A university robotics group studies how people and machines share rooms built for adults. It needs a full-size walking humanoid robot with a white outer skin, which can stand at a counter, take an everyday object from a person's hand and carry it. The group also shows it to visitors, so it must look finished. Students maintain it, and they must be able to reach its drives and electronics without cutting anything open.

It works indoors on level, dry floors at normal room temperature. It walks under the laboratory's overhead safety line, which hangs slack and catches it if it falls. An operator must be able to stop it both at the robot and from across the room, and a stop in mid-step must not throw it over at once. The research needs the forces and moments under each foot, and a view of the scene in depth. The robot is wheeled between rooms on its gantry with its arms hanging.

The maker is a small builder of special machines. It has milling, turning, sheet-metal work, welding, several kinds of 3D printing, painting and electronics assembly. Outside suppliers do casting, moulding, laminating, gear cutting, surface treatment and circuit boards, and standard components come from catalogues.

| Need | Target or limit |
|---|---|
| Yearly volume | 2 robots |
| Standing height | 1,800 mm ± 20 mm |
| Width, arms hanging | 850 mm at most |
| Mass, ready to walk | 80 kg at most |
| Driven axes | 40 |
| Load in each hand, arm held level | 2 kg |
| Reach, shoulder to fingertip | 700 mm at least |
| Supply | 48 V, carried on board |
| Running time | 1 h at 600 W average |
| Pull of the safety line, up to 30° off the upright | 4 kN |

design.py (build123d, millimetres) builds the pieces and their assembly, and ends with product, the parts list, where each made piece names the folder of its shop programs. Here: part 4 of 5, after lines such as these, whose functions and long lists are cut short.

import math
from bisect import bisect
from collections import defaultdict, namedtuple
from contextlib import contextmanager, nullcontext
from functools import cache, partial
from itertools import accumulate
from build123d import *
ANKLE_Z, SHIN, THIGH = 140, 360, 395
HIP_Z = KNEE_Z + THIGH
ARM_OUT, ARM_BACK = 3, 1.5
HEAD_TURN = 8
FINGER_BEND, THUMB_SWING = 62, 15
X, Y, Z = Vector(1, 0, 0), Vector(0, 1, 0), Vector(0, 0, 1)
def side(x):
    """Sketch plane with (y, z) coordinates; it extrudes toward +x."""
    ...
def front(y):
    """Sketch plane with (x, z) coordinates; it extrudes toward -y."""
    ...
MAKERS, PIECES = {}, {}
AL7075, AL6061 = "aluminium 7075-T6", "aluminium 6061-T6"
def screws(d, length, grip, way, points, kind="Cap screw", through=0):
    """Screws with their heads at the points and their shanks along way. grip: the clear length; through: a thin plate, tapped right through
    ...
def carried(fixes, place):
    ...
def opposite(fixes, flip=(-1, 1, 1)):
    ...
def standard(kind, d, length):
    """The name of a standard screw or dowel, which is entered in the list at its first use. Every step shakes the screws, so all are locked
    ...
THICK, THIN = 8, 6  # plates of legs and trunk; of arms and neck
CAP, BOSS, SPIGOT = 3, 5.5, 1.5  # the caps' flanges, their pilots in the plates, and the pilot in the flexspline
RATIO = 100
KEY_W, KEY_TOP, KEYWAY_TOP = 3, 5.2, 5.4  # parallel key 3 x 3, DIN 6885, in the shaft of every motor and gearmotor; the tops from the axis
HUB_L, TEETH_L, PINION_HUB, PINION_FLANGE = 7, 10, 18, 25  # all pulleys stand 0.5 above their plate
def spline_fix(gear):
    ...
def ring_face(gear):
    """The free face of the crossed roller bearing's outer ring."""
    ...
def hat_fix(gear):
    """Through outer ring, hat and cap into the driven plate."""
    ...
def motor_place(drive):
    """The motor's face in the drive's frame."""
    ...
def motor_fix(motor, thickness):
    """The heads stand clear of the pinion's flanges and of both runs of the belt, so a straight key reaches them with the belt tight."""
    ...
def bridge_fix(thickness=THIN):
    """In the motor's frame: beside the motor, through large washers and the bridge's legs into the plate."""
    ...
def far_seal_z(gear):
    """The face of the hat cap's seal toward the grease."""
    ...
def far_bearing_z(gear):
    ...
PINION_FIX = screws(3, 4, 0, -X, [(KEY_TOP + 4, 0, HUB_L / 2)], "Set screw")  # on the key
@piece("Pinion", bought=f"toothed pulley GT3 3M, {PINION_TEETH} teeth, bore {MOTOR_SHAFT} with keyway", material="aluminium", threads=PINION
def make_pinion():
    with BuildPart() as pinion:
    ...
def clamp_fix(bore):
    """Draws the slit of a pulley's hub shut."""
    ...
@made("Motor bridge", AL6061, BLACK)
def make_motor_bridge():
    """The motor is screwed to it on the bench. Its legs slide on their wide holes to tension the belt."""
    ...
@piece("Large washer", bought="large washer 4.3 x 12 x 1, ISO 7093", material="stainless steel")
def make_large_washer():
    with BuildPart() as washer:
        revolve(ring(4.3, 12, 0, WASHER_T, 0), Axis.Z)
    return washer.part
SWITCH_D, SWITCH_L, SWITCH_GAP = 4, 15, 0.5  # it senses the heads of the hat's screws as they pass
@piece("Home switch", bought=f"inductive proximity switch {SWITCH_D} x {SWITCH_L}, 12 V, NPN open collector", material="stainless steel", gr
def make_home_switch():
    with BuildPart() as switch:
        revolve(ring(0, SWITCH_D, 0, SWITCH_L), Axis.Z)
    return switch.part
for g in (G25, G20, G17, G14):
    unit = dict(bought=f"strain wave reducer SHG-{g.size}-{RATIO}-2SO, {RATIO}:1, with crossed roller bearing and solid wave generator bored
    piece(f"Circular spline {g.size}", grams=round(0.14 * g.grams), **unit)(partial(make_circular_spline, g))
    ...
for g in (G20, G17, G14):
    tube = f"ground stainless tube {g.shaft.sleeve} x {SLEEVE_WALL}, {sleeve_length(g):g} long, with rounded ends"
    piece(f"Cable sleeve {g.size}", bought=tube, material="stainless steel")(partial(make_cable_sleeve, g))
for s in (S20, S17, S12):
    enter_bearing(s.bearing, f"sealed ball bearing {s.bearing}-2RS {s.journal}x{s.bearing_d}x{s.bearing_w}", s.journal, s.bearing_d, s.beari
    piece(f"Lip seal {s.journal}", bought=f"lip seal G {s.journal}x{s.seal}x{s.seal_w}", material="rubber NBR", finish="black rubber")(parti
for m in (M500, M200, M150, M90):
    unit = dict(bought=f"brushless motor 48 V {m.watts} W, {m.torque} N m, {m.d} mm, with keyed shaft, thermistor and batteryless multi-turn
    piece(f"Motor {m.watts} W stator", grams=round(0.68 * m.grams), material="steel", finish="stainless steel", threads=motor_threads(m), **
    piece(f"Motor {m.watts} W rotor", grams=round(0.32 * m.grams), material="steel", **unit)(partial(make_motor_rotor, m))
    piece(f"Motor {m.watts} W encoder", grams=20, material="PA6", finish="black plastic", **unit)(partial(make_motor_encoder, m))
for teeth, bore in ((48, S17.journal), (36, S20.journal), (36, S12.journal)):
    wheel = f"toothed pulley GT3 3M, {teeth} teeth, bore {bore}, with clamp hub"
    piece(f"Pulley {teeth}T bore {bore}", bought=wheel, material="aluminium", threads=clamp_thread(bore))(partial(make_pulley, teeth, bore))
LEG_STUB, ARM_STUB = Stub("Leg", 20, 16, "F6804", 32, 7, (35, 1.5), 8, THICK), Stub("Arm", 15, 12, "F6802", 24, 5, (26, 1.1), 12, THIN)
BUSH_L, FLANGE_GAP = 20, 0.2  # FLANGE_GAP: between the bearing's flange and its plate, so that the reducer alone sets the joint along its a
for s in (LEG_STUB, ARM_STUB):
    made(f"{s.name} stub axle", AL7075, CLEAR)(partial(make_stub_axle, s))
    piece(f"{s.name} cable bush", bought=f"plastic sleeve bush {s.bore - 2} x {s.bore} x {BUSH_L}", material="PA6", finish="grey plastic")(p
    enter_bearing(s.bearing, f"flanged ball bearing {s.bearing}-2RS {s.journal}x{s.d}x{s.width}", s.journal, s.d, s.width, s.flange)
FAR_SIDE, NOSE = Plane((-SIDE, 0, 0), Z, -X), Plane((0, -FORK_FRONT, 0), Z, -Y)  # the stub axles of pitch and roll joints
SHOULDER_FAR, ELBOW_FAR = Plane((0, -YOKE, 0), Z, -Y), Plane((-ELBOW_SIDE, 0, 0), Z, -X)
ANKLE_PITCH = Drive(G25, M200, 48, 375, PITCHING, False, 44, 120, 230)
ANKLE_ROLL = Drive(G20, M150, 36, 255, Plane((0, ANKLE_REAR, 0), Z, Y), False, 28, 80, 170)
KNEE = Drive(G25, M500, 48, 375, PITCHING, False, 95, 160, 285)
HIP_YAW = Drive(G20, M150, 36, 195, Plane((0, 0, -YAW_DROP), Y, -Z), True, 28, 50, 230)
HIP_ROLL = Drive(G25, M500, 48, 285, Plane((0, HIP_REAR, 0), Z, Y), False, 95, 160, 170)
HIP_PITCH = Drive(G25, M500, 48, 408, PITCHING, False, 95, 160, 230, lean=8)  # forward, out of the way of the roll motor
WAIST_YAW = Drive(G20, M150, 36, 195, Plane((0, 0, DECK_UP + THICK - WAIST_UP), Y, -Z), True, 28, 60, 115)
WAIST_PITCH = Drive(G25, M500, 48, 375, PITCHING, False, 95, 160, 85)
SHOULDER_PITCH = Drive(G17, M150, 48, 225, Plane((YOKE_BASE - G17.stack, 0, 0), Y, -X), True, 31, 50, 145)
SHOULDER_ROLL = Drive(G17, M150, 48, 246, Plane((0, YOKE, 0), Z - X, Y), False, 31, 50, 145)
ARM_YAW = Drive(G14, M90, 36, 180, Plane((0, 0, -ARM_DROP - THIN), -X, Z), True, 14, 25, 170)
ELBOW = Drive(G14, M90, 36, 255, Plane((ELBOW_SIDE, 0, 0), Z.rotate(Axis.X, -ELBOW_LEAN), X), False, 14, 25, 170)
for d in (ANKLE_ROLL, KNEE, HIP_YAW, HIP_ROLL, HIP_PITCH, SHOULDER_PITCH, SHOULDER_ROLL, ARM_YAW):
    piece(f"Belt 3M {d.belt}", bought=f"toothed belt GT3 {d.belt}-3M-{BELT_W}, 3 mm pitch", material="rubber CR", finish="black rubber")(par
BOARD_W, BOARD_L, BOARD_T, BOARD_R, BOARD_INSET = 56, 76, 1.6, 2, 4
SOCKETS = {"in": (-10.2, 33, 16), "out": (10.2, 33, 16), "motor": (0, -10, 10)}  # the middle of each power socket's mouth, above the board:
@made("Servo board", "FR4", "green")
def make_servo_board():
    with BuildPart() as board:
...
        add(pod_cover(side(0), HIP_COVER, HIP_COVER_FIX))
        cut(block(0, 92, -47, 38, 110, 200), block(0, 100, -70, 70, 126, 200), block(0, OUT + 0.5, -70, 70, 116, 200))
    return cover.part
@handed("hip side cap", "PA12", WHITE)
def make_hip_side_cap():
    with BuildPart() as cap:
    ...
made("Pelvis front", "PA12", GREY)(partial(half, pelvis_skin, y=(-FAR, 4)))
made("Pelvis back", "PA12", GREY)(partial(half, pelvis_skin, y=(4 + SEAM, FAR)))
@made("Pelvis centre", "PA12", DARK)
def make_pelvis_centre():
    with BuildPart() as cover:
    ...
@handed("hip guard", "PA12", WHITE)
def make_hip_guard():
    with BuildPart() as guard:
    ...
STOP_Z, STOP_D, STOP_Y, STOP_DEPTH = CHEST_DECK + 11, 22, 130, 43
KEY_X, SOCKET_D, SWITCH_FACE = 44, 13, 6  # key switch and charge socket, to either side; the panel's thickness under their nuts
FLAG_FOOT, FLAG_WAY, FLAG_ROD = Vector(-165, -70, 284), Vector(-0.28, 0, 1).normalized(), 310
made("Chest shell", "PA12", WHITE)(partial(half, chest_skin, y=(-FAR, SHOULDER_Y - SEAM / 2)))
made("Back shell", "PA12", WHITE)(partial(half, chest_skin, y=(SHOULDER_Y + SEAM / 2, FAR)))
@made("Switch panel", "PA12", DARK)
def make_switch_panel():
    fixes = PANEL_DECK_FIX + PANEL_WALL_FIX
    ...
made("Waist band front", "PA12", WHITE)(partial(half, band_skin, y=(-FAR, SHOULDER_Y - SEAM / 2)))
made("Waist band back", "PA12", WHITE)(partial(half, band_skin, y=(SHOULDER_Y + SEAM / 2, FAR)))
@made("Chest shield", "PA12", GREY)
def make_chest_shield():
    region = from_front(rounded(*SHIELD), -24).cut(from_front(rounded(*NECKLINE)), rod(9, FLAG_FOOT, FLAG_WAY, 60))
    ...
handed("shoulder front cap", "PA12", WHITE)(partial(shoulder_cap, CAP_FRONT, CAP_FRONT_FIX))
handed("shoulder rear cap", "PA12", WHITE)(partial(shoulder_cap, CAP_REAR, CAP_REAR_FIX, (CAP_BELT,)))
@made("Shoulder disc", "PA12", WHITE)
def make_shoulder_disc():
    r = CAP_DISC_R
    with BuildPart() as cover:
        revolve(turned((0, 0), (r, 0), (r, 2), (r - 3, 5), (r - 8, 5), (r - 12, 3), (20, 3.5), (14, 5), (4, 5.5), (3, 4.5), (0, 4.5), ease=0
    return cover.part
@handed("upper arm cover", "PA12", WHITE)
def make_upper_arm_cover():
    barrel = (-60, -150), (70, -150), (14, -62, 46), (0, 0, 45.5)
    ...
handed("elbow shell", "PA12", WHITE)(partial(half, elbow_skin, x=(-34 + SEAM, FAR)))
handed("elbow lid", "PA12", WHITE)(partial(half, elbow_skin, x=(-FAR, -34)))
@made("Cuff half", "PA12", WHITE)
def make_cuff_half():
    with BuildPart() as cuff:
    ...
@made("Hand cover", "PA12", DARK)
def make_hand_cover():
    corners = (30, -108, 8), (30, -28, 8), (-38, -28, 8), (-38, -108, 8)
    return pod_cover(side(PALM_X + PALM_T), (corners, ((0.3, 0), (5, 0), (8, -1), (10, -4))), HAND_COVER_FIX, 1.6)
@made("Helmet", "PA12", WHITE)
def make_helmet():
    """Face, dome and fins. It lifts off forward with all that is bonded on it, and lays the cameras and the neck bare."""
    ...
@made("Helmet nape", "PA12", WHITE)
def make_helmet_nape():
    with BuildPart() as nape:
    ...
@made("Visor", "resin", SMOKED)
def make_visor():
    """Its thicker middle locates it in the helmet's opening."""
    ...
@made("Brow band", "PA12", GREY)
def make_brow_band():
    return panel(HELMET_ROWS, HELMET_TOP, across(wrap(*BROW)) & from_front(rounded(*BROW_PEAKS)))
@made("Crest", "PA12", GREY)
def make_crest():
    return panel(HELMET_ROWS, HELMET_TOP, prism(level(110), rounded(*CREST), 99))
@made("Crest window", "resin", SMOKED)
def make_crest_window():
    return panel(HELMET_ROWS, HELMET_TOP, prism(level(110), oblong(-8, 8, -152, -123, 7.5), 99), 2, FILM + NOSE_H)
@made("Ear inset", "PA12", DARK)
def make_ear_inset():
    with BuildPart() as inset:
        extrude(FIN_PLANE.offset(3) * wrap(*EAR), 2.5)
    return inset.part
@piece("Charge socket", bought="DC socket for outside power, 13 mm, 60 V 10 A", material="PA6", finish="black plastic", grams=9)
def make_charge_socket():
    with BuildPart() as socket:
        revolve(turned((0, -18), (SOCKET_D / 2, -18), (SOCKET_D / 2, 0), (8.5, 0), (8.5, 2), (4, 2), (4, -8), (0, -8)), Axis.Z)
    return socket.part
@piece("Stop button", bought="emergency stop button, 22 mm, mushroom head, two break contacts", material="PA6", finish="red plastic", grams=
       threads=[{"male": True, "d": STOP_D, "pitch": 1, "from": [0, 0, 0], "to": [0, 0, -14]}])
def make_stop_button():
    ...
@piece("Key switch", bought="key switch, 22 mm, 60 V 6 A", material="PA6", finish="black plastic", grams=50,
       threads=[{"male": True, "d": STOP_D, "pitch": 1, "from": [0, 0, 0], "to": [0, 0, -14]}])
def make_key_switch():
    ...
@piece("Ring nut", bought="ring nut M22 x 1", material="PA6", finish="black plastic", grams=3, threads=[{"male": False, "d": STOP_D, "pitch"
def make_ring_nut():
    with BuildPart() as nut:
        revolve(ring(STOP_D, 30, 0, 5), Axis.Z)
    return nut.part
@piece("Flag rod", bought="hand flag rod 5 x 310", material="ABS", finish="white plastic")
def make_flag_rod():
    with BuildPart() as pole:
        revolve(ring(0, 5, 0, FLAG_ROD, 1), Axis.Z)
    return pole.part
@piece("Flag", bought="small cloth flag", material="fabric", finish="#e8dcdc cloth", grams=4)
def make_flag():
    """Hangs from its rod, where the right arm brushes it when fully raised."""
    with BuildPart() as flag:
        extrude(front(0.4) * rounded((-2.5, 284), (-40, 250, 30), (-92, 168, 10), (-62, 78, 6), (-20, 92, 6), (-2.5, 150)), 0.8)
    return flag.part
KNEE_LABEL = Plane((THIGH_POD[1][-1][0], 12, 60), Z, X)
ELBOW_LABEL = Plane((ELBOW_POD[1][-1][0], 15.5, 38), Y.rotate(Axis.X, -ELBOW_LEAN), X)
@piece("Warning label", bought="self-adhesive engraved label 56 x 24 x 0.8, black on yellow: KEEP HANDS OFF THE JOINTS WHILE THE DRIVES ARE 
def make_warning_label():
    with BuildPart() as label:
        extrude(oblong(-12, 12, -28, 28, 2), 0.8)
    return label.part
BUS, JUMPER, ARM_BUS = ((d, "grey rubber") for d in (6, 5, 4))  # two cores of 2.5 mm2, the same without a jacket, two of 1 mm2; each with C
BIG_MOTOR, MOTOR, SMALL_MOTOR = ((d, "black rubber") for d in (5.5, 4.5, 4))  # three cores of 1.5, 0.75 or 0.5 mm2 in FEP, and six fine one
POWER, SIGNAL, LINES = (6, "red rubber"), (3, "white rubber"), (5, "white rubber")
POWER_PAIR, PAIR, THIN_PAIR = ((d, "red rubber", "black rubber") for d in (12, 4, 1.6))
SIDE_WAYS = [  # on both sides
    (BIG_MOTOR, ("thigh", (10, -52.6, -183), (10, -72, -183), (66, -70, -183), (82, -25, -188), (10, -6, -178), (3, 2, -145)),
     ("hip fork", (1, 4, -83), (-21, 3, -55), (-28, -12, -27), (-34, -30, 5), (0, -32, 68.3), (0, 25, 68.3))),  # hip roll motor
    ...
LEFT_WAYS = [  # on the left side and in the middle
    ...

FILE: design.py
    (BIG_MOTOR, ("pelvis", (10, -61.6, 80), (10, -99, 80), (35, -84, 95), (53, -64, 106), (85, -20.8, 128.6), (97, -20.8, 128.6))),  # left hip pitch motor
    (BUS, ("chest", (-30, 73, 124), (-30, 115, 124), (-83, 63, 82), (-89, -2, 3)), ("waist", (-4, -5, -5), (-2, -4, -24)),
     ("pelvis", (-4, 0, 123), (-52, 0, 120), (-70, -68, 98), (-36, -167, 77), (-33, -74, 69.8), (-33, -67.6, 69.8))),  # bus, fuse block to left hip pitch board
    (BUS, ("chest", (-30, 73, 142), (-30, 89, 142), (-38, 103, 105), (-88, 58, 28), (-80, 3, -1)), ("waist", (0, 2, 7), (2, 1, -20)),
     ("pelvis", (4, 1, 105), (-60, -26, 104), (-94, -41, 101), (-40, -159, 155), (-33, -76, 129.8), (-33, -67.6, 129.8))),  # bus, fuse block to right hip pitch board
    (MOTOR, ("chest", (-60, 89.6, 219), (-60, 111, 219), (-120, 72, 133), (-107, -4, -5)), ("waist", (-14, 5, -3), (-3, 3, -58)),
     ("pelvis", (-1, 5, 115), (18, 37, 48), (17, 52.2, 79), (17, 52.2, 85))),  # waist yaw motor
    (SIGNAL, ("pelvis", (0, -22, 36), (0, -20, 36), (2, 9, 31), (-4, -31, 9), (-17, -66, 33), (-21, -73, 44), (-21.5, -65, 55.9), (-21.5, -59.6, 55.9))),  # inertial sensor
    (BIG_MOTOR, ("chest", (0, -68.6, 219), (0, -96, 219), (-21, -93, 189), (-39, -45, 147), (-37, -19.5, 133), (-18, -19.5, 133))),  # waist pitch motor
    (BUS, ("chest", (10, 73, 138), (10, 78, 138), (12, 93, 141), (46, 116, 211), (70.2, 116, 262), (70.2, 95.6, 262))),  # bus, fuse block to neck boards
    (BUS, ("chest", (-70.2, 95.6, 262), (-70.2, 146, 262), (-45, 104, 295), (-72, 12, 297), (7, -93, 306), (-10.2, -98, 262), (-10.2, -74.6, 262))),  # bus, waist yaw board to waist pitch board
    (LINES, ("chest", (113, 32, 128), (113, 47, 128), (43, 64, 142), (37, 64, 142))),  # five CAN pairs, motion computer to fuse block
    (POWER_PAIR, ("chest", (114, -100, 100), (161, -100, 100), (140, 48, 113), (68, 62, 124), (37, 62, 125))),  # battery to fuse block
    (POWER, ("chest", (32, 62, 100), (32, 62, 114))),  # contactor to fuse block
    (PAIR, ("chest", (-37, 62, 122), (-41, 62, 122), (-128, 54, 90), (-55, 54, 90))),  # fuse block to converter
    (PAIR, ("chest", (-44, 112, 176), (-44, 96, 176), (-24, 102, 136), (-14, 92, 122), (-14, 73, 122))),  # charge socket to fuse block
    (PAIR, ("chest", (-10, 92, 176), (-24, 92, 176), (-42, 84, 156), (-70, 56, 152), (-89, 56, 152))),  # stop button to radio receiver
    (PAIR, ("chest", (10, 92, 176), (24, 92, 176), (36, 108, 130), (36, 104, 72), (36, 87, 72))),  # stop button to contactor coil
    (PAIR, ("chest", (0, 100, 166), (0, 100, 151), (60, 78, 103), (123, 40, 114), (123, 32, 114))),  # stop button's second contact to motion computer
    (PAIR, ("chest", (-100, 56, 141), (-100, 56, 129), (-52, 68, 110), (64, 67, 104), (103, 48, 114), (103, 32, 114))),  # radio receiver's second contact to motion computer
    (POWER, ("chest", (20, 62, 114), (20, 62, 100))),  # fuse block to contactor
    (PAIR, ("chest", (44, 104, 176), (44, 91, 176), (14, 88, 136), (0, 84, 122), (0, 73, 122))),  # key switch
    (SIGNAL, ("chest", (-44, 63, 74), (-44, 81, 74), (-112, 56, 135), (-112, 56, 141))),  # 12 V to the radio receiver
    (SIGNAL, ("chest", (-24, 63, 68), (-24, 76, 68), (1, 75, 56), (72, 80, 52), (113, 39, 100), (113, 32, 100))),  # 12 V to the motion computer
    (SIGNAL, ("chest", (-44, 63, 90), (-44, 82, 90), (-113, 39, 100), (-113, 32, 100))),  # 12 V to the vision computer
    (SIGNAL, ("chest", (113, 32, 84), (113, 44, 84), (94, 44, 84), (72, 20, 83), (-69, 20, 84), (-92, 44, 84), (-113, 44, 84), (-113, 32, 84))),  # Ethernet between the computers

    (SMALL_MOTOR, ("chest", (0, 89.6, 219), (0, 111, 219), (7, 110, 197), (18, 96, 157), (8, 39, 163), (0, 0, 167), (0, 0, 180))),  # neck pan motor
    (SMALL_MOTOR, ("chest", (60, 89.6, 219), (60, 111, 219), (50, 110, 238), (30, 93, 277), (21, 85, 293), (12, 36, 304)),
     ("neck", (6, 31, 317), (-69, 30, 417), (-69, 15.5, 417))),  # neck tilt motor
    (SIGNAL, ("chest", (-93, -20, 140), (-86, -20, 140), (-56, -32, 137), (-40, -34, 180), (24, -32, 235), (48, -28, 272), (48, -26, 296), (28, -19, 306)),
     ("neck", (25, -25, 318), (14, -34, 394)), ("head", (14, -35, -10), (32, -72, 47.5), (32, -83, 47.5))),  # left camera
    (SIGNAL, ("chest", (-93, -6, 140), (-74, -6, 140), (-50, -8, 139), (-47, -20, 171), (-46, -14, 292), (-28, -19, 306)), ("neck", (-30, -15, 315), (-14, -34, 397)),
     ("head", (-14, -35, -10), (-32, -77, 47.5), (-32, -83, 47.5))),  # right camera
    (THIN_PAIR, ("pelvis", (0, 42, 181.5), (0, 42, 176), (-20, 22, 175), (-22, 52.2, 77), (-14, 52.2, 77))),  # waist yaw home switch
    (THIN_PAIR, ("chest", (67.5, 0, 51), (70, 0, 51), (84, -1, 57), (50, 0, 73), (-26, 0, 110), (-26, 0, 119))),  # waist pitch home switch
]
RIGHT_WAYS = [
    (BUS, ("pelvis", (33, -67.6, 150.2), (33, -117, 150.2), (80, -58, 119), (65, -37, 86), (25, 3, 0)), ("hip cross", (-30, -3, 2), (2, -38, -4)),
     ("hip fork", (-15, -59, -36), (5, -43, -62), (-4, -1, -72)),
     ("thigh", (-2, 0, -174), (-65, 1, -177), (-42, -38, -139), (-29, -66, -126), (-33, -94, -172.8), (-33, -58.6, -172.8))),  # bus, pelvis board to right thigh
    (BIG_MOTOR, ("pelvis", (-10, -61.6, 140), (-10, -96, 140), (56, -67, 108), (62, -51, 120), (82, -20.8, 128.6), (97, -20.8, 128.6))),  # right hip pitch motor
]


# ---------------------------------------------------------------- putting it together
PLACES, BODIES, LINKS = defaultdict(list), defaultdict(list), {}
JOINS, JOINTS, COUPLES, DRIVES, TOOLS, CABLES, ORDER = [], [], [], [], [], [], []
BENCH = [ORDER]
TOGETHER = set()  # the pairs of plates whose dowel holes are reamed as one


@cache
def symmetry(name):
    """The plane in which a piece is its own mirror image: by it the right side uses the left side's pieces."""
    if name == "Servo board":
        return Plane.YZ  # its two bus sockets are alike, and change places
    if PIECES[name].get("bought", "").startswith("ISO"):
        return Plane.XZ
    middle = MAKERS[name]().center(CenterOf.MASS)
    spots = [f.center(CenterOf.MASS) - middle for f in MAKERS[name]().faces()]

    def mismatch(normal):
        return round(max(min(math.dist(p, q) for q in map(tuple, spots)) for p in (tuple(s - normal * 2 * s.dot(normal)) for s in spots)), 1)
    return Plane(middle, z_dir=min((Y, X, Z, FIN_PLANE.z_dir), key=mismatch))


@cache
def extent(name):
    return MAKERS[name]().bounding_box(optimal=False)


def plate_at(body, point):
    """The plate of a body that the point lies in."""
    for copy in BODIES[body]:
        name, number = copy.rsplit("-", 1)
        if PIECES[name].get("material") in (AL7075, AL6061) and round(min(extent(name).size)) <= BLOCK_T:
            own = (PLACES[name][int(number) - 1].inverse() * Pos(point)).position
            if all(low < v < high for low, v, high in zip(extent(name).min, own, extent(name).max)):
                return copy


class Link:
    """A body, and a frame on it. With hand = -1 all that is placed in the frame is mirrored to the right side."""

    def __init__(self, name, frame=Location(), hand=1):
        self.name, self.frame, self.hand = name, frame, hand

    def at(self, place):
        return Link(self.name, self.frame * (place.location if isinstance(place, Plane) else place), self.hand)

    def unmirrored(self):
        """The frame with the same origin, x and z, for a piece that has no plane of symmetry."""
        return Link(self.name, Plane(self.point(), self.way(X), self.way(Z)).location)

    def point(self, p=(0, 0, 0)):
        x, y, z = (self.frame * Pos(Vector(p))).position
        return [round(self.hand * x, 4), round(y, 4), round(z, 4)]

    def way(self, v):
        x, y, z = (self.frame * Pos(Vector(v))).position - self.frame.position
        return [round(self.hand * x, 6), round(y, 6), round(z, 6)]

    def hinge(self, name, moves, axis, span=None, drawn=0, after=None):
        """The next body, on a hinge through this frame's origin. span counts from the straight pose, drawn is the angle as drawn.
        after: the joints that take another limb, or this one, out of the way of the whole span. The controller keeps the spans; there are no hard stops."""
        JOINTS.append({"name": name, "type": "hinge", "on": self.name, "moves": moves, "at": self.point(), "axis": [self.hand * v for v in self.way(axis)]})
        if span:
            JOINTS[-1]["range"] = [v - drawn for v in span]
        if after:
            JOINTS[-1]["after"] = after
        LINKS[moves] = Link(moves, self.frame * Location(Vector(), axis, drawn), self.hand)
        return LINKS[moves]

    def copy(self, name):
        place = self.frame
        if "Left " + name in PIECES:
            name, twin = ("Left " if self.hand > 0 else "Right ") + name, Plane.YZ
        elif self.hand < 0:
            twin = symmetry(name)
        if self.hand < 0:
            origin, x, z = (Vector(self.point(p - twin.z_dir * 2 * (p - twin.origin).dot(twin.z_dir))) for p in (Vector(), X * 1000, Z * 1000))
            place = Plane(origin, x - origin, z - origin).location
        PLACES[name].append(place)
        BODIES[self.name].append(f"{name}-{len(PLACES[name])}")
        return BODIES[self.name][-1]

    def step(self, copies, way=None, travel=60):
        BENCH[-1].append({"put": copies, **({"from": self.way(way), "travel": travel} if way and BENCH[-1] else {})})

    def put(self, name, way=None, travel=60, join=None, to=None):
        """Adds a piece, which comes from that way."""
        copy = self.copy(name)
        self.step([copy], way, travel)
        if join:
            JOINS.extend([copy, other, join] for other in ([to] if isinstance(to, str) else to))
        return copy

    def screw(self, *groups, travel=None):
        """Drives dowels, then screws; those of one direction make one step."""
        steps = defaultdict(list)
        for f in sorted((f for group in groups for f in group), key=lambda f: f.kind != "Dowel"):
            place = Plane(f.at, z_dir=f.way if f.kind == "Dowel" else -f.way)
            copy = self.at(place).copy(standard(f.kind, f.d, f.length))
            steps[f.kind, f.length, tuple(round(v, 6) for v in f.way)].append(copy)
            if f.kind == "Dowel":
                plates = [plate_at(self.name, self.point(f.at + f.way * depth)) for depth in (1, f.length - 1)]
                JOINS.append([copy, plates[1], "press"])
                TOGETHER.add(tuple(plate.rsplit("-", 1)[0] for plate in plates))
        for (kind, length, way), copies in steps.items():
            self.step(copies, -Vector(way), travel or {"Button screw": 45, "Set screw": 60 if length < 10 else 36}.get(kind, length + 2))

    @contextmanager
    def aside(self, name, way, travel=80):
        """What is put inside this block is built on the bench, and then comes from that way."""
        BENCH.append([])
        yield
        steps = BENCH.pop()
        BENCH[-1].append({"group": name, "steps": steps})
        self.step(["@" + name], way, travel)


BEND = 3.3  # the radius of a cable's bends, in diameters


def cable(kind, *corners):
    """A cable from its first corner (body, point) to its last, straight between its bends. With two finishes it is two leads side by side."""
    d, *finishes = kind
    spots = [Vector(link.point(p)) for link, p in corners]
    through = [(corners[0][0].name, spots[0], (spots[1] - spots[0]).normalized())]
    for (link, _), before, here, after in zip(corners[1:], spots, spots[1:], spots[2:]):
        into, out = (here - before).normalized(), (after - here).normalized()
        turn = math.radians(into.get_angle(out))
        inward, steps = (out - into * into.dot(out)).normalized(), math.ceil(turn / 0.55)
        start = here - into * BEND * d * math.tan(turn / 2)
        for t in (turn * k / steps for k in range(steps + 1)):
            through.append((link.name, start + (into * math.sin(t) + inward * (1 - math.cos(t))) * BEND * d, into * math.cos(t) + inward * math.sin(t)))
    through.append((corners[-1][0].name, spots[-1], (spots[-1] - spots[-2]).normalized()))
    for finish, shift in zip(finishes, (d / 4, -d / 4) if len(finishes) > 1 else (0,)):
        beside, lead = Plane(spots[0], z_dir=through[0][2]).x_dir, []
        for name, p, way in through:
            beside = (beside - way * beside.dot(way)).normalized()
            lead.append([name, [round(v, 2) for v in p + beside * shift], [round(v, 4) for v in way]])
        CABLES.append({"d": d / len(finishes), "finish": finish, "through": lead})


def bearing(name, inner, outer, way, on):
    """Both rings of a ball bearing, each on its own body. The inner ring is pressed on its journal; a seat slips over the outer one later."""
    rings = inner.copy(f"Bearing {name} inner ring"), outer.copy(f"Bearing {name} outer ring")
    inner.step(list(rings), way, 40)
    JOINS.append([rings[0], on, "press"])

class Axle:
    """A main joint. a carries the motor and the circular spline, b the flexspline; both have their origin at the joint's centre."""

    def __init__(self, name, drive, a, b):
        self.name, self.drive, self.a, self.b = name, drive, a.at(drive.plane), b.at(drive.plane)
        joint = next(j for j in JOINTS if j["name"] == name)
        self.input = self.a.hinge(name + " input", name + " wave generator", Z)
        along = sum(p * q for p, q in zip(joint["axis"], JOINTS[-1]["axis"]))
        self.ratio = RATIO * round(along) * (-1 if joint["on"] == a.name else 1)

    def reducer(self, way):
        """Builds the reducer with its shaft, bearings and caps, and screws it to b's plate."""
        a, b, spin, gear = self.a, self.b, self.input, self.drive.gear
        size, ball, seal = gear.size, gear.shaft.bearing, f"Lip seal {gear.shaft.journal}"
        with b.aside(self.name + " reducer", way, 30):
            flexspline, generator = b.copy(f"Flexspline {size}"), spin.copy(f"Wave generator {size}")
            b.step([flexspline, generator, b.copy(f"Crossed roller bearing {size} outer ring"), a.copy(f"Crossed roller bearing {size} inner ring"), a.copy(f"Circular spline {size}")])
            shaft = self.shaft = spin.put(f"Input shaft {size}", -Z, 80, "press", generator)
            low, high = Pos(0, 0, far_bearing_z(gear)), Pos(0, 0, -CAP)
            bearing(ball, spin.at(low), b.at(low), -Z, shaft)
            bearing(ball, spin.at(high), a.at(high), Z, shaft)
            with b.aside(self.name + " hat cap", -Z, 25):
                hat_cap = b.put(f"Hat cap {size}")
                b.at(Pos(0, 0, far_seal_z(gear)) * Rot(180, 0, 0)).put(seal, -Z, 20, "press", hat_cap)
            cap = a.put(f"Spline cap {size}", Z, 40)
            a.at(Pos(0, 0, gear.shaft.bearing_w - CAP)).put(seal, Z, 30, "press", cap)
            if self.drive.bridged:  # cables run through these joints' shafts
                b.put(f"Cable sleeve {size}", -Z, 75, "glue", hat_cap)
        b.screw(hat_fix(gear))
        COUPLES.append({"follows": self.name + " input", "drive": self.name, "ratio": self.ratio, "between": [generator, flexspline], "unit": True})

    def motor(self, plate):
        """Screws a's plate to the reducer, and adds home switch, motor, pulleys and belt."""
        a, drive, gear = self.a, self.drive, self.drive.gear
        a.screw(spline_fix(gear))
        a.at(Pos(gear.hat_circle / 2, 0, ring_face(gear) + gear.screw + SWITCH_GAP)).put("Home switch", Z, 25, "glue", plate)
        face, watts = a.at(motor_place(drive)), drive.motor.watts
        spin = face.hinge(self.name + " motor", self.name + " rotor", Z)
        seat = THIN if drive.bridged else gear.plate
        wheel = self.pulley()
        with face.aside(self.name + " motor", X, 70) if drive.bridged else nullcontext():
            if drive.bridged:
                face.put("Motor bridge")
            stator, rotor = face.copy(f"Motor {watts} W stator"), spin.copy(f"Motor {watts} W rotor")
            face.step([stator, rotor, face.copy(f"Motor {watts} W encoder")], -Z, 28)
            pinion = spin.at(Pos(0, 0, seat + 0.5)).put("Pinion", Z, 20)
            spin.at(Pos(0, 0, seat + 0.5)).screw(PINION_FIX)
            if drive.bridged:
                face.screw(motor_fix(drive.motor, seat))
        belt = a.at(Rot(0, 0, drive.lean) * Pos(0, 0, gear.plate + 1 + HUB_L)).copy(f"Belt 3M {drive.belt}")
        BENCH[-1].append({"put": [belt], "in_place": "wound"})  # looped over both pulleys while the motor or its bridge is still loose
        if drive.bridged:
            face.step([face.at(Pos(f.at)).copy("Large washer") for f in bridge_fix()], -Z, 5)
        face.screw(bridge_fix(gear.plate) if drive.bridged else motor_fix(drive.motor, seat))  # with the belt pulled tight
        COUPLES.append({"follows": self.name + " motor", "drive": self.name + " input", "between": [pinion, wheel], "belt": belt})
        DRIVES.append({"joint": self.name, "by": [stator, rotor], "rated": drive.rated, "peak": drive.peak, "speed": drive.speed})

    def pulley(self):
        """Clamps the large pulley on the input shaft, turned so that the key passes between the heads of the bolt circle. Its hub grips with 5 N m or more."""
        gear, fix = self.drive.gear, clamp_fix(self.drive.gear.shaft.journal)
        turn = math.degrees(math.asin(2 * fix[0].at.Y / gear.spline_circle))
        hub = self.input.unmirrored().at(Pos(0, 0, gear.plate + 0.5) * Rot(0, 0, turn))
        wheel = hub.put(f"Pulley {self.drive.teeth}T bore {gear.shaft.journal}", Z, 20, "clamp", self.shaft)
        hub.screw(fix, travel=35)
        return wheel


def stub_axle(stub, plane, cheek, b, a, cables=True):
    """The stub axle in b's cheek, with the bearing whose outer ring a's plate will take."""
    axle = b.at(plane).put(f"{stub.name} stub axle", Z, 20, "press", cheek)
    if cables:
        b.at(plane).put(f"{stub.name} cable bush", Z, 25, "press", axle)
    place = plane.location * Pos(0, 0, -stub.flange[1] - FLANGE_GAP)
    bearing(stub.bearing, b.at(place), a.at(place), Z, axle)


def boards(link, planes, thickness):
    for plane in planes:
        link.at(plane).put("Servo board", Z, 20)
        link.at(plane).screw(board_fix(thickness))


def jumper(link, first, second):
    """The bus from one board to its neighbour: an arch over both sockets."""
    ends = [(plane.location * Pos(x, y, BOARD_T + z + up)).position for plane, (x, y, z) in ((first, SOCKETS["out"]), (second, SOCKETS["in"])) for up in (0, 19)]
    cable(JUMPER, *((link, ends[k]) for k in (0, 1, 3, 2)))


def cross(name, link, rear, pitch, roll, upper, fork):
    """An ankle's or a hip's cross with both reducers."""
    link.put(rear)
    link.put("Cross side plate", -Y)
    far = link.put("Cross far plate", -Y)
    link.screw(CROSS_REAR_FIX)
    roll.reducer(Z)
    pitch.reducer(Z)
    nose = link.put("Cross front plate", -Y)
    link.screw(CROSS_FRONT_FIX)
    stub_axle(LEG_STUB, FAR_SIDE, far, link, upper)
    stub_axle(LEG_STUB, NOSE, nose, link, fork, False)
    roll.motor(fork.put(name + " fork rear plate", Y))
    roll.a.put(name + " belt guard", Z, 30)
    roll.a.screw(guard_fix(roll.drive))


def cheeks(link, axle, upper, fixes):
    """The two cheeks of a knee or of the waist, on the plate that is there."""
    link.put("Knee cheek", Z)
    link.screw([f for f in fixes if f.at.X > 0])
    axle.reducer(Z)
    far = link.put("Knee far cheek", Z)
    link.screw([f for f in fixes if f.at.X < 0])
    stub_axle(LEG_STUB, FAR_SIDE, far, link, upper)


def build_leg(pelvis, hand):
    n, other = ("left ", "right ")[::hand]
    hip = Link(pelvis.name, pelvis.frame * AT_LEFT_HIP, hand)
    hip_cross = hip.hinge(n + "hip pitch", n + "hip cross", -X, (-30, 80), after={n + "hip roll": 5})
    fork = hip_cross.hinge(n + "hip roll", n + "hip fork", -Y, (-20, 30), after={other + "hip roll": 25, n + "shoulder roll": 25, other + "shoulder roll": 25})
    thigh_top = fork.hinge(n + "hip yaw", n + "thigh", Z, (-30, 30), after={other + "hip roll": 10})
    thigh = thigh_top.at(AT_HIP.inverse())
    knee = thigh.hinge(n + "knee", n + "shin", X, (0, 100))
    shin = knee.at(AT_KNEE.inverse())
    ankle_cross = shin.hinge(n + "ankle pitch", n + "ankle cross", -X, (-20, 45))
    foot = ankle_cross.hinge(n + "ankle roll", n + "foot", -Y, (-20, 20))
    hip_pitch, hip_roll, hip_yaw = Axle(n + "hip pitch", HIP_PITCH, hip, hip_cross), Axle(n + "hip roll", HIP_ROLL, fork, hip_cross), Axle(n + "hip yaw", HIP_YAW, thigh_top, fork)
    knee_axle, ankle_pitch, ankle_roll = Axle(n + "knee", KNEE, thigh, knee), Axle(n + "ankle pitch", ANKLE_PITCH, shin, ankle_cross), Axle(n + "ankle roll", ANKLE_ROLL, foot, ankle_cross)

    with hip.aside(n + "leg", X, 160):
        cross("Ankle", ankle_cross, "Ankle cross rear plate", ankle_pitch, ankle_roll, shin, foot)
        with foot.aside(n + "foot", -Z, 40):
            sole_plate = foot.put("Sole plate")
            foot.at(Pos(0, 0, -ANKLE_Z)).put("Sole", -Z, 20, "glue", sole_plate)
            mounts = [foot.at(Pos(*p, MOUNT_Z)) for p in MOUNTS]
            foot.step([mount.copy("Rubber mount") for mount in mounts], Z, 20)
            with foot.aside(n + "foot sensor", Z, 30):
                foot.put("Sensor plate")
                foot.at(Pos(0, 0, SENSOR_Z)).put("Force sensor", Z, 20)
                foot.screw(SENSOR_LOW_FIX)
            for name in ("Rebound ring", "Mount sleeve"):
                foot.step([mount.copy(name) for mount in mounts], Z, 25)
            foot.screw(MOUNT_FIX)
            cover, *_ = (foot.put(name, Z) for name in ("Foot cover", "Toe bar", "Toe cap"))
            foot.at(KNOB_PLANE).put("Foot knob", Z, 20, "glue", cover)
            foot.screw(FOOT_COVER_FIX, TOE_BAR_FIX, TOE_CAP_FIX)
            with foot.aside(n + "ankle fork base", Z, 20):
                foot.put("Ankle fork base")
                foot.put("Ankle fork block", Z, 20)
                foot.screw(corner_fix(ANKLE_TAIL))
            foot.screw(SENSOR_TOP_FIX)
        foot.screw(fork_rear_fix(ANKLE_TAIL))
        foot.put("Fork front plate", -Y, 20)
        foot.screw(FORK_FRONT_FIX)

        ankle_pitch.motor(shin.put("Shin outer plate", X))
        shin.put("Shin web", -X)
        shin.at(Pos(0, *SHIN_RIB)).put("Cross rib", -X)
        with knee.aside(n + "knee", -X):
            shin.put("Shin top plate")
            cheeks(knee, knee_axle, thigh, CHEEK_FIX)
        shin.screw(SHIN_FIX)
        shin.put("Shin inner plate", -X, 30)
        shin.screw(opposite(SHIN_FIX))
        boards(shin, SHIN_BOARDS, THICK)

        knee_axle.motor(thigh.put("Thigh outer plate", X))
        thigh.put("Thigh web", -X)
        thigh.at(Pos(0, *THIGH_RIB)).put("Cross rib", -X)
        with thigh.aside(n + "thigh top", Z, 160):
            fork.put("Hip fork base")
            fork.put("Hip fork block", Z, 20)
            fork.screw(corner_fix(HIP_TAIL))
            hip_yaw.reducer(Z)
            fork.put("Hip yaw ring", -Z)
            fork.screw(YAW_RING_FIX)
            hip_yaw.motor(thigh.put("Thigh top plate", -Z))
        thigh.screw(THIGH_FIX)
        thigh.put("Thigh inner plate", -X, 30)
        thigh.screw(opposite(THIGH_FIX))
        boards(thigh, THIGH_BOARDS, THICK)

        with fork.aside(n + "hip cross", Z, 60):
            cross("Hip", hip_cross, "Hip cross rear plate", hip_pitch, hip_roll, hip, fork)
            hip_pitch.motor(hip.put("Pelvis outer plate", X))
        fork.screw(fork_rear_fix(HIP_TAIL))
        fork.put("Fork front plate", -Y, 20)
        fork.screw(FORK_FRONT_FIX)

        aslant, outward = shin.at(SHIN_LIE.inverse()), (SHIN_LIE * Pos(X)).position
        shell = aslant.put("shin shell", outward, 140)
        aslant.put("shin lid", -outward, 90)
        shin.screw(SHIN_SHELL_FIX, opposite(SHIN_SHELL_FIX))
        thigh_shell = thigh.put("thigh shell", X, 200)
        thigh.put("thigh lid", -X)
        thigh.screw(THIGH_SHELL_FIX, THIGH_LID_FIX)
        thigh.at(KNEE_LABEL).put("Warning label", Z, 20, "glue", thigh_shell)
        shin.put("Knee pad", -Y, 40, "glue", shell)
        foot.put("Instep cover", -Y)
        foot.put("Ankle boss", -Y)
        foot.screw(INSTEP_FIX, ANKLE_BOSS_FIX)
        fork.put("Hip front cover", -Y)
        fork.screw(HIP_FRONT_FIX)
    hip.screw(DECK_END_FIX, rib_fix(*HIP_RIB))
    cover = hip.put("hip side cover", X)
    hip.screw(HIP_COVER_FIX)
    hip.put("hip side cap", -Y, 40, "glue", cover)


def spindle(name, a, b, rated, peak, speed, more=None):
    """A spindle block with its bearings, spindle and gearmotor. a and b stand in the spindle's frame; the key points between the bridge's legs."""
    keyed = b.at(Rot(0, 0, 90))
    top, bottom = Pos(0, 0, COLLAR_Z) * Rot(180, 0, 0), Pos(0, 0, -BLOCK_T - COLLAR_Z)
    axle = keyed.put("Spindle")
    bearing("F6902", b.at(bottom), a.at(bottom), Z, axle)
    a.put("Spindle block", Z, 40)
    bearing("F6902", b.at(top), a.at(top), -Z, axle)
    keyed.put("Spindle collar", Z, 20)
    with a.aside(name + " gearmotor", Z, 30):
        a.put("Gearmotor bridge")
        motor = a.at(GEARMOTOR_PLACE).copy("Gearmotor case"), keyed.at(GEARMOTOR_PLACE).copy("Gearmotor shaft")
        a.step(list(motor), Z, 20)
        a.at(GEARMOTOR_PLACE).screw(gearmotor_fix("Countersunk screw"))
    if more:
        more()
    a.screw(spindle_bridge_fix(THIN if more else 0))
    keyed.screw(screws(4, 8, 0, -X, [(KEY_TOP + 8, 0, COLLAR_SCREW_Z)], "Set screw"))
    DRIVES.append({"joint": name, "by": list(motor), "rated": rated, "peak": peak, "speed": speed})


def digit_motor(name, case, link, first):
    """A digit motor with the link that is pinned on its shaft."""
    motor = case.copy("Digit motor case"), link.copy("Digit motor shaft")
    case.step(list(motor))
    DRIVES.append({"joint": name, "by": list(motor), "rated": 0.35, "peak": 1, "speed": 160, "brake": True})  # no brake: its worm locks itself
    hub = link.put(first, -Y, 12)
    pin = link.at(side(-6) * Pos(CROSS_PIN_Y, 0)).put(standard("Dowel", CROSS_PIN, 12), Z, 14, "press", motor[1])
    JOINS.append([pin, hub, "glue"])
    return hub


def digit(name, base, axis, links, pad):
    """A finger or thumb. As a knuckle bends it winds up a cord, which closes the next one; an elastic cord along the back opens them.
    The elastic cord is tied on half as long again as it is cut. Knots are left out"""
    link = base.hinge(name, name + " first link", axis, (0, 90), FINGER_BEND)
    last = digit_motor(name, base, link, "Finger first link")
    cords, elastic, y = [], [(link, ELASTIC_R + 0.6, ELASTIC_BAR[1])], -CORD_Y
    over_knuckle = [(base, NOSE_R, TIE_Z - 3), (base, NOSE_R, 0), (link, NOSE_R, 0), (link, CORD_R, -10)]
    for length, part, ratio in links:
        end, joint = link.at(Pos(0, 0, -length)), f"{name} {part} joint"
        link = end.hinge(joint, f"{name} {part} link", axis, (0, 90 * ratio), FINGER_BEND * ratio)
        copy = link.put(f"Finger {part} link", -Z, 20)
        end.at(Plane((0, FINGER_Y - 8, 0), X, Y)).put(standard("Dowel", 2, 16), -Z, 20, "glue", last)
        COUPLES.append({"follows": joint, "drive": name, "ratio": ratio, "cable": True})
        cords.append((CORD_D, "grey braided cord", y, [*over_knuckle, (end, -CORD_R, 7.5), (link, -CORD_R, -7.5)]))
        over_knuckle = [(end, CORD_R, 7.5), (end, CORD_R, 0), (link, CORD_R, 0), (link, CORD_R, -7.5)]
        elastic += [(on, ELASTIC_R, z) for on, _, z in over_knuckle]
        last, y = copy, -y
    link.put(pad, -Z, 15, "glue", last)
    for d, finish, y, run in (*cords, (ELASTIC_D, "black rubber", 0, elastic)):
        CABLES.append({"d": d, "finish": finish, "through": [[on.name, on.point((axis.Y * x, FINGER_Y + y, z)), on.way(-Z)] for on, x, z in run]})


def build_hand(n, cuff, palm):
    cheek = palm.put("Hand front cheek")
    motor = palm.at(WRIST_MOTOR).copy("Gearmotor case"), cuff.at(WRIST_MOTOR).copy("Gearmotor shaft")
    palm.step(list(motor), Y, 20)
    palm.at(WRIST_MOTOR).screw(gearmotor_fix("Cap screw"))
    DRIVES.append({"joint": n + "wrist", "by": list(motor), "rated": 3, "peak": 8, "speed": 170})
    with palm.aside(n + "palm", X, 30):
        plate = palm.put("Palm plate")
        for finger, place in zip(("index finger", "middle finger", "ring finger", "little finger"), KNUCKLES):
            with palm.aside(n + finger, -X, 30):
                digit(n + finger, palm.at(place), Y, ((PHALANX, "middle", 1), (MIDDLE, "end", 0.75)), "Finger pad")
            palm.at(place).screw(DIGIT_FIX)
        root = palm.at(THUMB_ROOT)
        base = root.hinge(n + "thumb swing", n + "thumb base", -Y, (0, 90), THUMB_SWING, {n + "index finger": -FINGER_BEND})
        with palm.aside(n + "thumb root", -X, 20):
            digit_motor(n + "thumb swing", root, base, "Thumb base")
            with base.aside(n + "thumb", Y, 20):
                digit(n + "thumb", base.at(THUMB_KNUCKLE), -Y, ((PHALANX, "end", 1),), "Thumb pad")
                base.at(THUMB_KNUCKLE).put("Thumb cord anchor", -X, 20)
                base.at(THUMB_KNUCKLE).screw(opposite(DIGIT_FIX))
            base.at(THUMB_KNUCKLE).screw(DIGIT_FIX)
        root.screw(opposite(DIGIT_FIX))
    cheek = palm.put("Hand rear cheek", Y, 20)
    palm.screw(PALM_FIX)
    palm.put("Hand cover", X, 20)
    palm.screw(HAND_COVER_FIX)
    TOOLS.append({"on": plate, "at": palm.point((PALM_X, FINGER_Y, -100)), "payload_kg": 2})
    stub_axle(ARM_STUB, WRIST_FAR, cheek, palm, cuff, False)


def build_arm(chest, hand):
    n = "left " if hand > 0 else "right "
    trunk = Link(chest.name, chest.frame, hand)
    shoulder = trunk.at(AT_LEFT_SHOULDER)
    yoke = shoulder.hinge(n + "shoulder pitch", n + "shoulder yoke", -X, (-40, 150), -ARM_BACK)
    upper = yoke.hinge(n + "shoulder roll", n + "upper arm", -Y, (0, 90), ARM_OUT)
    turning = upper.hinge(n + "arm yaw", n + "elbow fork", Z, (-90, 90))
    fork = turning.at(AT_ELBOW)
    forearm = fork.hinge(n + "elbow", n + "forearm", -X, (0, 120))
    cuff = forearm.at(AT_WRIST).hinge(n + "forearm roll", n + "cuff", Z, (-90, 90))
    palm = cuff.hinge(n + "wrist", n + "hand", Y, (-45, 45), after={n + "shoulder roll": 15})
    pitch, roll = Axle(n + "shoulder pitch", SHOULDER_PITCH, shoulder, yoke), Axle(n + "shoulder roll", SHOULDER_ROLL, yoke, upper)
    yaw, elbow = Axle(n + "arm yaw", ARM_YAW, upper, turning), Axle(n + "elbow", ELBOW, fork, forearm)

    with trunk.aside(n + "arm", X, 160):
        forearm.put("Forearm top plate")
        forearm.put("Elbow cheek", Z)
        forearm.screw([f for f in ELBOW_CHEEK_FIX if f.at.X > 0])
        elbow.reducer(Z)
        far = forearm.put("Elbow far cheek", Z)
        forearm.screw([f for f in ELBOW_CHEEK_FIX if f.at.X < 0])
        stub_axle(ARM_STUB, ELBOW_FAR, far, forearm, fork)
        forearm.put("Forearm plate", -Y)
        forearm.screw(FOREARM_TOP_FIX)
        with forearm.aside(n + "forearm spindle", Y):
            spindle(n + "forearm roll", forearm.at(FOREARM_ROLL), cuff.at(WRIST_ROLL), 3, 8, 170)
            cuff.put("Wrist base", -Z, 20)
            cuff.at(WRIST_ROLL).screw(FLANGE_FIX)
        forearm.at(FOREARM_TURN).put("Forearm plate", -Y)
        forearm.screw(carried(FOREARM_TOP_FIX, FOREARM_TURN), carried(round_block(BLOCK_FIX), FOREARM_ROLL))
        boards(forearm, [FOREARM_BOARD, FOREARM_TURN * FOREARM_BOARD.location], THIN)
        with cuff.aside(n + "hand", -Z, 40):
            build_hand(n, cuff, palm)
            cuff.put("Wrist front cheek", -Y, 20)
            cuff.screw(WRIST_SET_FIX)
            cuff.put("Wrist web", Y)
            cuff.put("Wrist rear cheek", Y, 20)
            cuff.screw(WRIST_WEB_FIX)
            boards(cuff, [WRIST_BOARD], THIN)
            cuff.at(DRIVER_PLANE).put("Hand driver", Z, 20)
            cuff.at(DRIVER_PLANE).screw(DRIVER_FIX)
        cuff.screw(WRIST_BASE_FIX)
        for turn in (0, 180):
            cuff.at(Rot(0, 0, turn)).put("Cuff half", -Y, 70)
            cuff.at(Rot(0, 0, turn)).screw(CUFF_FIX)

        elbow.motor(fork.put("Elbow outer plate", X))
        with fork.aside(n + "upper arm", -X, 90):
            upper.put("Arm yaw plate")
            upper.put("Shoulder cheek", Z)
            upper.screw([f for f in ARM_CHEEK_FIX if f.at.Y > 0])
            roll.reducer(Z)
            far = upper.put("Shoulder far cheek", Z)
            upper.screw([f for f in ARM_CHEEK_FIX if f.at.Y < 0])
            stub_axle(ARM_STUB, SHOULDER_FAR, far, upper, yoke)
            with fork.aside(n + "arm yaw gear", -Z, 40):
                fork.put("Elbow top plate")
                yaw.reducer(Z)
            yaw.motor(f"Arm yaw plate-{len(PLACES['Arm yaw plate'])}")
        fork.screw(ELBOW_TOP_FIX)
        fork.put("Elbow inner plate", -X, 30)
        fork.screw(opposite(ELBOW_TOP_FIX))
        elbow_shell = fork.put("elbow shell", X, 140)
        fork.put("elbow lid", -X)
        fork.screw(ELBOW_SHELL_FIX, opposite(ELBOW_SHELL_FIX))
        fork.at(ELBOW_LABEL).put("Warning label", Z, 20, "glue", elbow_shell)
        upper.put("upper arm cover", X, 90)
        upper.screw(ARM_COVER_FIX)

        roll.motor(yoke.put("Yoke rear plate", Y))
        with yoke.aside(n + "shoulder", -X, 40):
            yoke.put("Yoke base")
            pitch.reducer(Z)
            pitch.motor(trunk.put("Shoulder plate", -X))
        yoke.put("Yoke front plate", -Y, 20)
        yoke.screw(YOKE_FIX, YOKE_FRONT_FIX)
    trunk.screw(SHOULDER_LOW_FIX, SHOULDER_TOP_FIX)
    cap = yoke.put("shoulder front cap", -Y, 120)
    yoke.put("shoulder rear cap", Y, 120)
    yoke.screw(CAP_FRONT_FIX, CAP_REAR_FIX)
    yoke.at(front(-CAP_FRONT[-1][0])).put("Shoulder disc", Z, 20, "glue", cap)  # on tape, peeled off to reach the cap's screws


def build_neck(chest):
    neck = chest.hinge("neck pan", "neck", Z, (-60, 60), HEAD_TURN)
    head = neck.at(AT_HEAD).hinge("neck tilt", "head", X, (-25, 25))
    with chest.aside("neck", Z, 130):
        spindle("neck pan", chest.at(NECK_PAN), neck.at(NECK_PAN), 3, 5, 115, lambda: chest.put("Top deck", Z, 30))
        neck.put("Neck base", Z, 20)
        neck.at(NECK_PAN).screw(FLANGE_FIX)
        neck.put("Neck upright", -Y, 20)
        neck.screw(NECK_FIX)
        with neck.aside("neck tilt", Y):
            spindle("neck tilt", neck.at(AT_HEAD).at(NECK_TILT), head.at(NECK_TILT), 3, 5, 115)
        neck.at(Pos(0, BLOCK_W + THIN, 0)).put("Neck upright", Y, 20)
        neck.screw(opposite(NECK_FIX, (1, -1, 1)), carried(round_block(BLOCK_FIX), AT_HEAD * NECK_TILT.location))
    chest.screw(WALL_TOP_FIX)
    return neck, head


def build_head(head):
    head.put("Head plate", X, 20)
    head.at(NECK_TILT).screw(FLANGE_FIX)
    head.put("Head deck", Z, 20)
    head.screw(HEAD_FIX)
    halves = []
    for hand in (1, -1):
        half_head = Link(head.name, Pos(head.frame.position) * Rot(0, 0, hand * HEAD_TURN), hand)
        half_head.at(Pos(CAMERA_X, CAMERA_Y, HEAD_DECK)).put("Camera", -Z, 20)
        half_head.screw(CAMERA_FIX)
        halves.append(half_head)
    head.put("Helmet nape", Y, 120)
    head.screw(NAPE_FIX)
    with head.aside("helmet", Z * 0.6 - Y, 260):
        helmet = head.put("Helmet")
        for name, way in (("Visor", -Y), ("Brow band", -Y), ("Crest", Z), ("Crest window", Z)):
            head.put(name, way, 110, "glue", helmet)
    for half_head in halves:
        half_head.screw(HELMET_FIX)
        half_head.put("Ear inset", FIN_PLANE.z_dir, 10, "glue", helmet)  # on tape, peeled off to reach the helmet's screws


def build_cables():
    for side_name, hand in (("left ", 1), ("right ", -1)):
        def link_of(name):
            link = LINKS.get(side_name + name) or LINKS[name]
            return Link(link.name, link.frame, hand)

        for link, row in ((link_of("thigh").at(AT_HIP.inverse()), THIGH_BOARDS), (link_of("shin").at(AT_KNEE.inverse()), SHIN_BOARDS), (link_of("chest").at(WALL_PLACES[0]), WALL_BOARDS[3:])):
            for first, second in zip(row, row[1:]):
                jumper(link, first, second)
        for kind, *way in [*SIDE_WAYS, *(LEFT_WAYS if hand > 0 else RIGHT_WAYS)]:
            cable(kind, *((link_of(name), p) for name, *points in way for p in points))
    for first, second in zip(WALL_BOARDS[1:3], WALL_BOARDS[2:]):
        jumper(LINKS["chest"].at(WALL_PLACES[1]), first, second)

def build_robot():
    pelvis = Link("pelvis", Pos(0, 0, HIP_Z))
    BODIES[pelvis.name], LINKS[pelvis.name] = [], pelvis
    sides = [Link(pelvis.name, pelvis.frame, hand) for hand in (1, -1)]
    centre = pelvis.at(AT_WAIST)
    waist = centre.hinge("waist yaw", "waist", Z, (-40, 40))
    chest = waist.hinge("waist pitch", "chest", X, (-10, 30))  # turned and bowed far at once it would touch a hip guard, so the controller limits the two together
    yaw, pitch = Axle("waist yaw", WAIST_YAW, centre, waist), Axle("waist pitch", WAIST_PITCH, chest, waist)

    deck = pelvis.put("Pelvis deck")
    with waist.aside("waist", Z, 60):
        waist.put("Waist base")
        waist.put("Knee cheek", Z)
        far = waist.put("Knee far cheek", Z)
        waist.screw(WAIST_FIX)
        yaw.reducer(Z)
        pitch.reducer(Z)
        stub_axle(LEG_STUB, FAR_SIDE, far, waist, chest)
    yaw.motor(deck)
    with pelvis.aside("pelvis frame", -Z, 120):
        pelvis.put("Pelvis web")
        for half_pelvis, name in zip(sides, ("left hip frame", "right hip frame")):
            hip = half_pelvis.at(AT_LEFT_HIP)
            with hip.aside(name, X, 20):
                hip.put("Pelvis inner plate")
                hip.at(Pos(0, *HIP_RIB)).put("Cross rib", X, 20)
                hip.screw(opposite(rib_fix(*HIP_RIB)))
            hip.screw(PELVIS_WEB_FIX)
        boards(pelvis, PELVIS_BOARDS, THICK)
        pelvis.at(IMU_PLANE).put("Inertial sensor", Z, 20)
        pelvis.at(IMU_PLANE).screw(IMU_FIX)
    for half_pelvis in sides:
        half_pelvis.at(AT_LEFT_HIP).screw(DECK_INNER_FIX)
    for hand in (1, -1):
        build_leg(pelvis, hand)
    shell = pelvis.put("Pelvis front", -Y, 150)
    pelvis.put("Pelvis back", Y, 120)
    pelvis.screw(PELVIS_FRONT_FIX, PELVIS_BACK_FIX)
    pelvis.put("Pelvis centre", -Y, 40, "glue", shell)
    for half_pelvis in sides:
        half_pelvis.put("hip guard", X + Z, 170)
        half_pelvis.screw(HIP_GUARD_FIX)

    pitch.motor(chest.put("Chest drive plate", X))
    chest.put("Chest web", -X)
    chest.put("Chest far plate", -X, 30)
    chest.screw(CHEST_WEB_FIX, opposite(CHEST_WEB_FIX))
    rear = chest.at(REAR_WEB)
    rear.step([rear.at(place).copy(name) for name, place in (("Converter", Pos(*CONVERTER_AT)), ("Contactor", Pos(*CONTACTOR_AT)), ("Fuse block", Pos(*FUSES_AT) * Rot(0, 0, 90)))], Z, 20)
    chest.screw(POWER_FIX)
    chest.put("Battery plate", -Y, 20)
    chest.screw(BATTERY_PLATE_FIX, opposite(BATTERY_PLATE_FIX))
    halves = [Link(chest.name, chest.frame, hand) for hand in (1, -1)]
    with chest.aside("chest deck", Z, 120):
        chest.put("Chest deck")
        chest.step([chest.at(place).copy("Board wall") for place in WALL_PLACES], Z, 20)
        chest.screw(WALL_LOW_FIX)
        for half_chest in halves:
            half_chest.at(Pos(COMPUTER_X, COMPUTER_Y, CHEST_DECK)).put("Computer", -Z, 20)
            half_chest.screw(COMPUTER_FIX)
            half_chest.at(Pos(COMPUTER_X, COMPUTER_Y, CHEST_DECK + THICK)).put("Fan", Z, 20)
            half_chest.screw(FAN_FIX)
        chest.at(RECEIVER_PLANE).put("Stop receiver", Z, 20)
        chest.screw(RECEIVER_FIX)
        for place in WALL_PLACES:
            boards(chest.at(place), WALL_BOARDS, THIN)
    chest.screw(CHEST_DECK_FIX, opposite(CHEST_DECK_FIX))
    neck, head = build_neck(chest)
    for hand in (1, -1):
        build_arm(chest, hand)
    for name, way, fixes in (("Waist band front", -Y, BAND_FIX[:2]), ("Waist band back", Y, BAND_FIX[2:])):
        waist.put(name, way, 70)
        waist.screw(fixes)
    with chest.aside("switch panel", Y, 60):
        tray = chest.put("Switch panel")
        for name, x in (("Stop button", 0), ("Key switch", KEY_X)):
            chest.at(Plane((x, STOP_Y, STOP_Z), X, Y)).put(name, Z, 45)
            chest.at(Plane((x, STOP_Y - SWITCH_FACE, STOP_Z), X, -Y)).put("Ring nut", Z, 40)
        chest.at(Plane((-KEY_X, STOP_Y, STOP_Z), X, Y)).put("Charge socket", Z, 25, "glue", tray)
    chest.screw(PANEL_DECK_FIX, PANEL_WALL_FIX)
    chest.put("Battery", -Y, 20)
    chest.screw(BATTERY_FIX)
    with chest.aside("chest shell", -Y, 200):
        shell = chest.put("Chest shell")
        chest.put("Chest shield", Z - Y * 2, 60, "glue", shell)
    chest.put("Back shell", Y, 160)
    chest.screw(CHEST_SHELL_FIX, opposite(CHEST_SHELL_FIX), BACK_SHELL_FIX, opposite(BACK_SHELL_FIX))
    build_head(head)
    flag = chest.at(Plane(FLAG_FOOT, Y.cross(FLAG_WAY), FLAG_WAY))
    pole = flag.put("Flag rod", Z, 40, "glue", shell)
    flag.put("Flag", -X, 20, "glue", pole)
    build_cables()


def copies(name):
    return [place * MAKERS[name]() for place in PLACES[name]]


def limb(side_name, **angles):
    return {f"{side_name} {name.replace('_', ' ')}": angle for name, angle in angles.items()}


def grip(side_name, angle):
    return limb(side_name, index_finger=angle, middle_finger=angle, ring_finger=angle, little_finger=angle, thumb=angle, thumb_swing=-angle / 5)


def stride(lifted, other, k):
    return {**limb(lifted, hip_pitch=45 * k, hip_roll=6 * k, hip_yaw=10 * k, knee=70 * k, ankle_pitch=25 * k, ankle_roll=-6 * k, shoulder_pitch=-20 * k, shoulder_roll=8 * k),
            **limb(other, shoulder_pitch=30 * k, shoulder_roll=8 * k, elbow=35 * k), "waist yaw": (8 if lifted == "left" else -8) * k}


def reach(side_name, k):
    return limb(side_name, shoulder_pitch=50 * k, shoulder_roll=10 * k, arm_yaw=-15 * k, elbow=50 * k, forearm_roll=30 * k, wrist=15 * k)


def wave(k, swing):
    return {**limb("right", shoulder_pitch=80 * k, shoulder_roll=25 * k, arm_yaw=swing, elbow=85 * k, forearm_roll=-70 * k, wrist=swing / 2), **grip("right", -55 * k), "neck pan": -35 * k}


SHOW = [(stride("left", "right", 1), 0.8), (stride("left", "right", 0), 0.7), (stride("right", "left", 1), 0.8), (stride("right", "left", 0), 0.7),
        ({**reach("left", 1), **reach("right", 1), **grip("left", -55), **grip("right", -55), "waist pitch": 10, "neck tilt": 8}, 1.2),
        ({**grip("left", -15), **grip("right", -15)}, 0.5), ({**reach("left", 0), **wave(1, 20), **grip("left", 0), "waist pitch": 0, "neck tilt": -6}, 1.2),
        (wave(1, -20), 0.5), (wave(1, 20), 0.5), ({**wave(0, 0), "neck tilt": 0}, 1.2)]

if __name__ == "__main__":
    build_robot()
    assembly = Compound(children=[
        *copies("Pinion"),  # Pinion
        *copies("Motor bridge"),  # Motor bridge
        *copies("Large washer"),  # Large washer
        *copies("Home switch"),  # Home switch
        *copies("Circular spline 25"),  # Circular spline 25
        *copies("Flexspline 25"),  # Flexspline 25
        *copies("Wave generator 25"),  # Wave generator 25
        *copies("Crossed roller bearing 25 inner ring"),  # Crossed roller bearing 25 inner ring
        *copies("Crossed roller bearing 25 outer ring"),  # Crossed roller bearing 25 outer ring
        *copies("Spline cap 25"),  # Spline cap 25
        *copies("Hat cap 25"),  # Hat cap 25
        *copies("Input shaft 25"),  # Input shaft 25
        *copies("Circular spline 20"),  # Circular spline 20
        *copies("Flexspline 20"),  # Flexspline 20
        *copies("Wave generator 20"),  # Wave generator 20
        *copies("Crossed roller bearing 20 inner ring"),  # Crossed roller bearing 20 inner ring
        *copies("Crossed roller bearing 20 outer ring"),  # Crossed roller bearing 20 outer ring
        *copies("Spline cap 20"),  # Spline cap 20
        *copies("Hat cap 20"),  # Hat cap 20
        *copies("Input shaft 20"),  # Input shaft 20
        *copies("Circular spline 17"),  # Circular spline 17
        *copies("Flexspline 17"),  # Flexspline 17
        *copies("Wave generator 17"),  # Wave generator 17
        *copies("Crossed roller bearing 17 inner ring"),  # Crossed roller bearing 17 inner ring
        *copies("Crossed roller bearing 17 outer ring"),  # Crossed roller bearing 17 outer ring
        *copies("Spline cap 17"),  # Spline cap 17
        *copies("Hat cap 17"),  # Hat cap 17
        *copies("Input shaft 17"),  # Input shaft 17
        *copies("Circular spline 14"),  # Circular spline 14
        *copies("Flexspline 14"),  # Flexspline 14
        *copies("Wave generator 14"),  # Wave generator 14
        *copies("Crossed roller bearing 14 inner ring"),  # Crossed roller bearing 14 inner ring
        *copies("Crossed roller bearing 14 outer ring"),  # Crossed roller bearing 14 outer ring
        *copies("Spline cap 14"),  # Spline cap 14
        *copies("Hat cap 14"),  # Hat cap 14
        *copies("Input shaft 14"),  # Input shaft 14
        *copies("Cable sleeve 20"),  # Cable sleeve 20
        *copies("Cable sleeve 17"),  # Cable sleeve 17
        *copies("Cable sleeve 14"),  # Cable sleeve 14
        *copies("Bearing 6804 inner ring"),  # Bearing 6804 inner ring
        *copies("Bearing 6804 outer ring"),  # Bearing 6804 outer ring
        *copies("Lip seal 20"),  # Lip seal 20
        *copies("Bearing 6803 inner ring"),  # Bearing 6803 inner ring
        *copies("Bearing 6803 outer ring"),  # Bearing 6803 outer ring
        *copies("Lip seal 17"),  # Lip seal 17
        *copies("Bearing 6801 inner ring"),  # Bearing 6801 inner ring
        *copies("Bearing 6801 outer ring"),  # Bearing 6801 outer ring
        *copies("Lip seal 12"),  # Lip seal 12
        *copies("Motor 500 W stator"),  # Motor 500 W stator
        *copies("Motor 500 W rotor"),  # Motor 500 W rotor
        *copies("Motor 500 W encoder"),  # Motor 500 W encoder
        *copies("Motor 200 W stator"),  # Motor 200 W stator
        *copies("Motor 200 W rotor"),  # Motor 200 W rotor
        *copies("Motor 200 W encoder"),  # Motor 200 W encoder
        *copies("Motor 150 W stator"),  # Motor 150 W stator
        *copies("Motor 150 W rotor"),  # Motor 150 W rotor
        *copies("Motor 150 W encoder"),  # Motor 150 W encoder
        *copies("Motor 90 W stator"),  # Motor 90 W stator
        *copies("Motor 90 W rotor"),  # Motor 90 W rotor
        *copies("Motor 90 W encoder"),  # Motor 90 W encoder
        *copies("Pulley 48T bore 17"),  # Pulley 48T bore 17
        *copies("Pulley 36T bore 20"),  # Pulley 36T bore 20
        *copies("Pulley 36T bore 12"),  # Pulley 36T bore 12
        *copies("Leg stub axle"),  # Leg stub axle
        *copies("Leg cable bush"),  # Leg cable bush
        *copies("Bearing F6804 inner ring"),  # Bearing F6804 inner ring
        *copies("Bearing F6804 outer ring"),  # Bearing F6804 outer ring
        *copies("Arm stub axle"),  # Arm stub axle
        *copies("Arm cable bush"),  # Arm cable bush
        *copies("Bearing F6802 inner ring"),  # Bearing F6802 inner ring
        *copies("Bearing F6802 outer ring"),  # Bearing F6802 outer ring
        *copies("Belt 3M 255"),  # Belt 3M 255
        *copies("Belt 3M 375"),  # Belt 3M 375
        *copies("Belt 3M 195"),  # Belt 3M 195
        *copies("Belt 3M 285"),  # Belt 3M 285
        *copies("Belt 3M 408"),  # Belt 3M 408
        *copies("Belt 3M 225"),  # Belt 3M 225
        *copies("Belt 3M 246"),  # Belt 3M 246
        *copies("Belt 3M 180"),  # Belt 3M 180
        *copies("Servo board"),  # Servo board
        *copies("Cross side plate"),  # Cross side plate
        *copies("Cross far plate"),  # Cross far plate
        *copies("Cross front plate"),  # Cross front plate
        *copies("Ankle cross rear plate"),  # Ankle cross rear plate
        *copies("Hip cross rear plate"),  # Hip cross rear plate
        *copies("Ankle fork block"),  # Ankle fork block
        *copies("Hip fork block"),  # Hip fork block
        *copies("Fork front plate"),  # Fork front plate
        *copies("Ankle fork rear plate"),  # Ankle fork rear plate
        *copies("Hip fork rear plate"),  # Hip fork rear plate
        *copies("Sole"),  # Sole
        *copies("Sole plate"),  # Sole plate
        *copies("Rubber mount"),  # Rubber mount
        *copies("Rebound ring"),  # Rebound ring
        *copies("Mount sleeve"),  # Mount sleeve
        *copies("Sensor plate"),  # Sensor plate
        *copies("Force sensor"),  # Force sensor
        *copies("Ankle fork base"),  # Ankle fork base
        *copies("Cross rib"),  # Cross rib
        *copies("Shin outer plate"),  # Shin outer plate
        *copies("Shin inner plate"),  # Shin inner plate
        *copies("Shin web"),  # Shin web
        *copies("Shin top plate"),  # Shin top plate
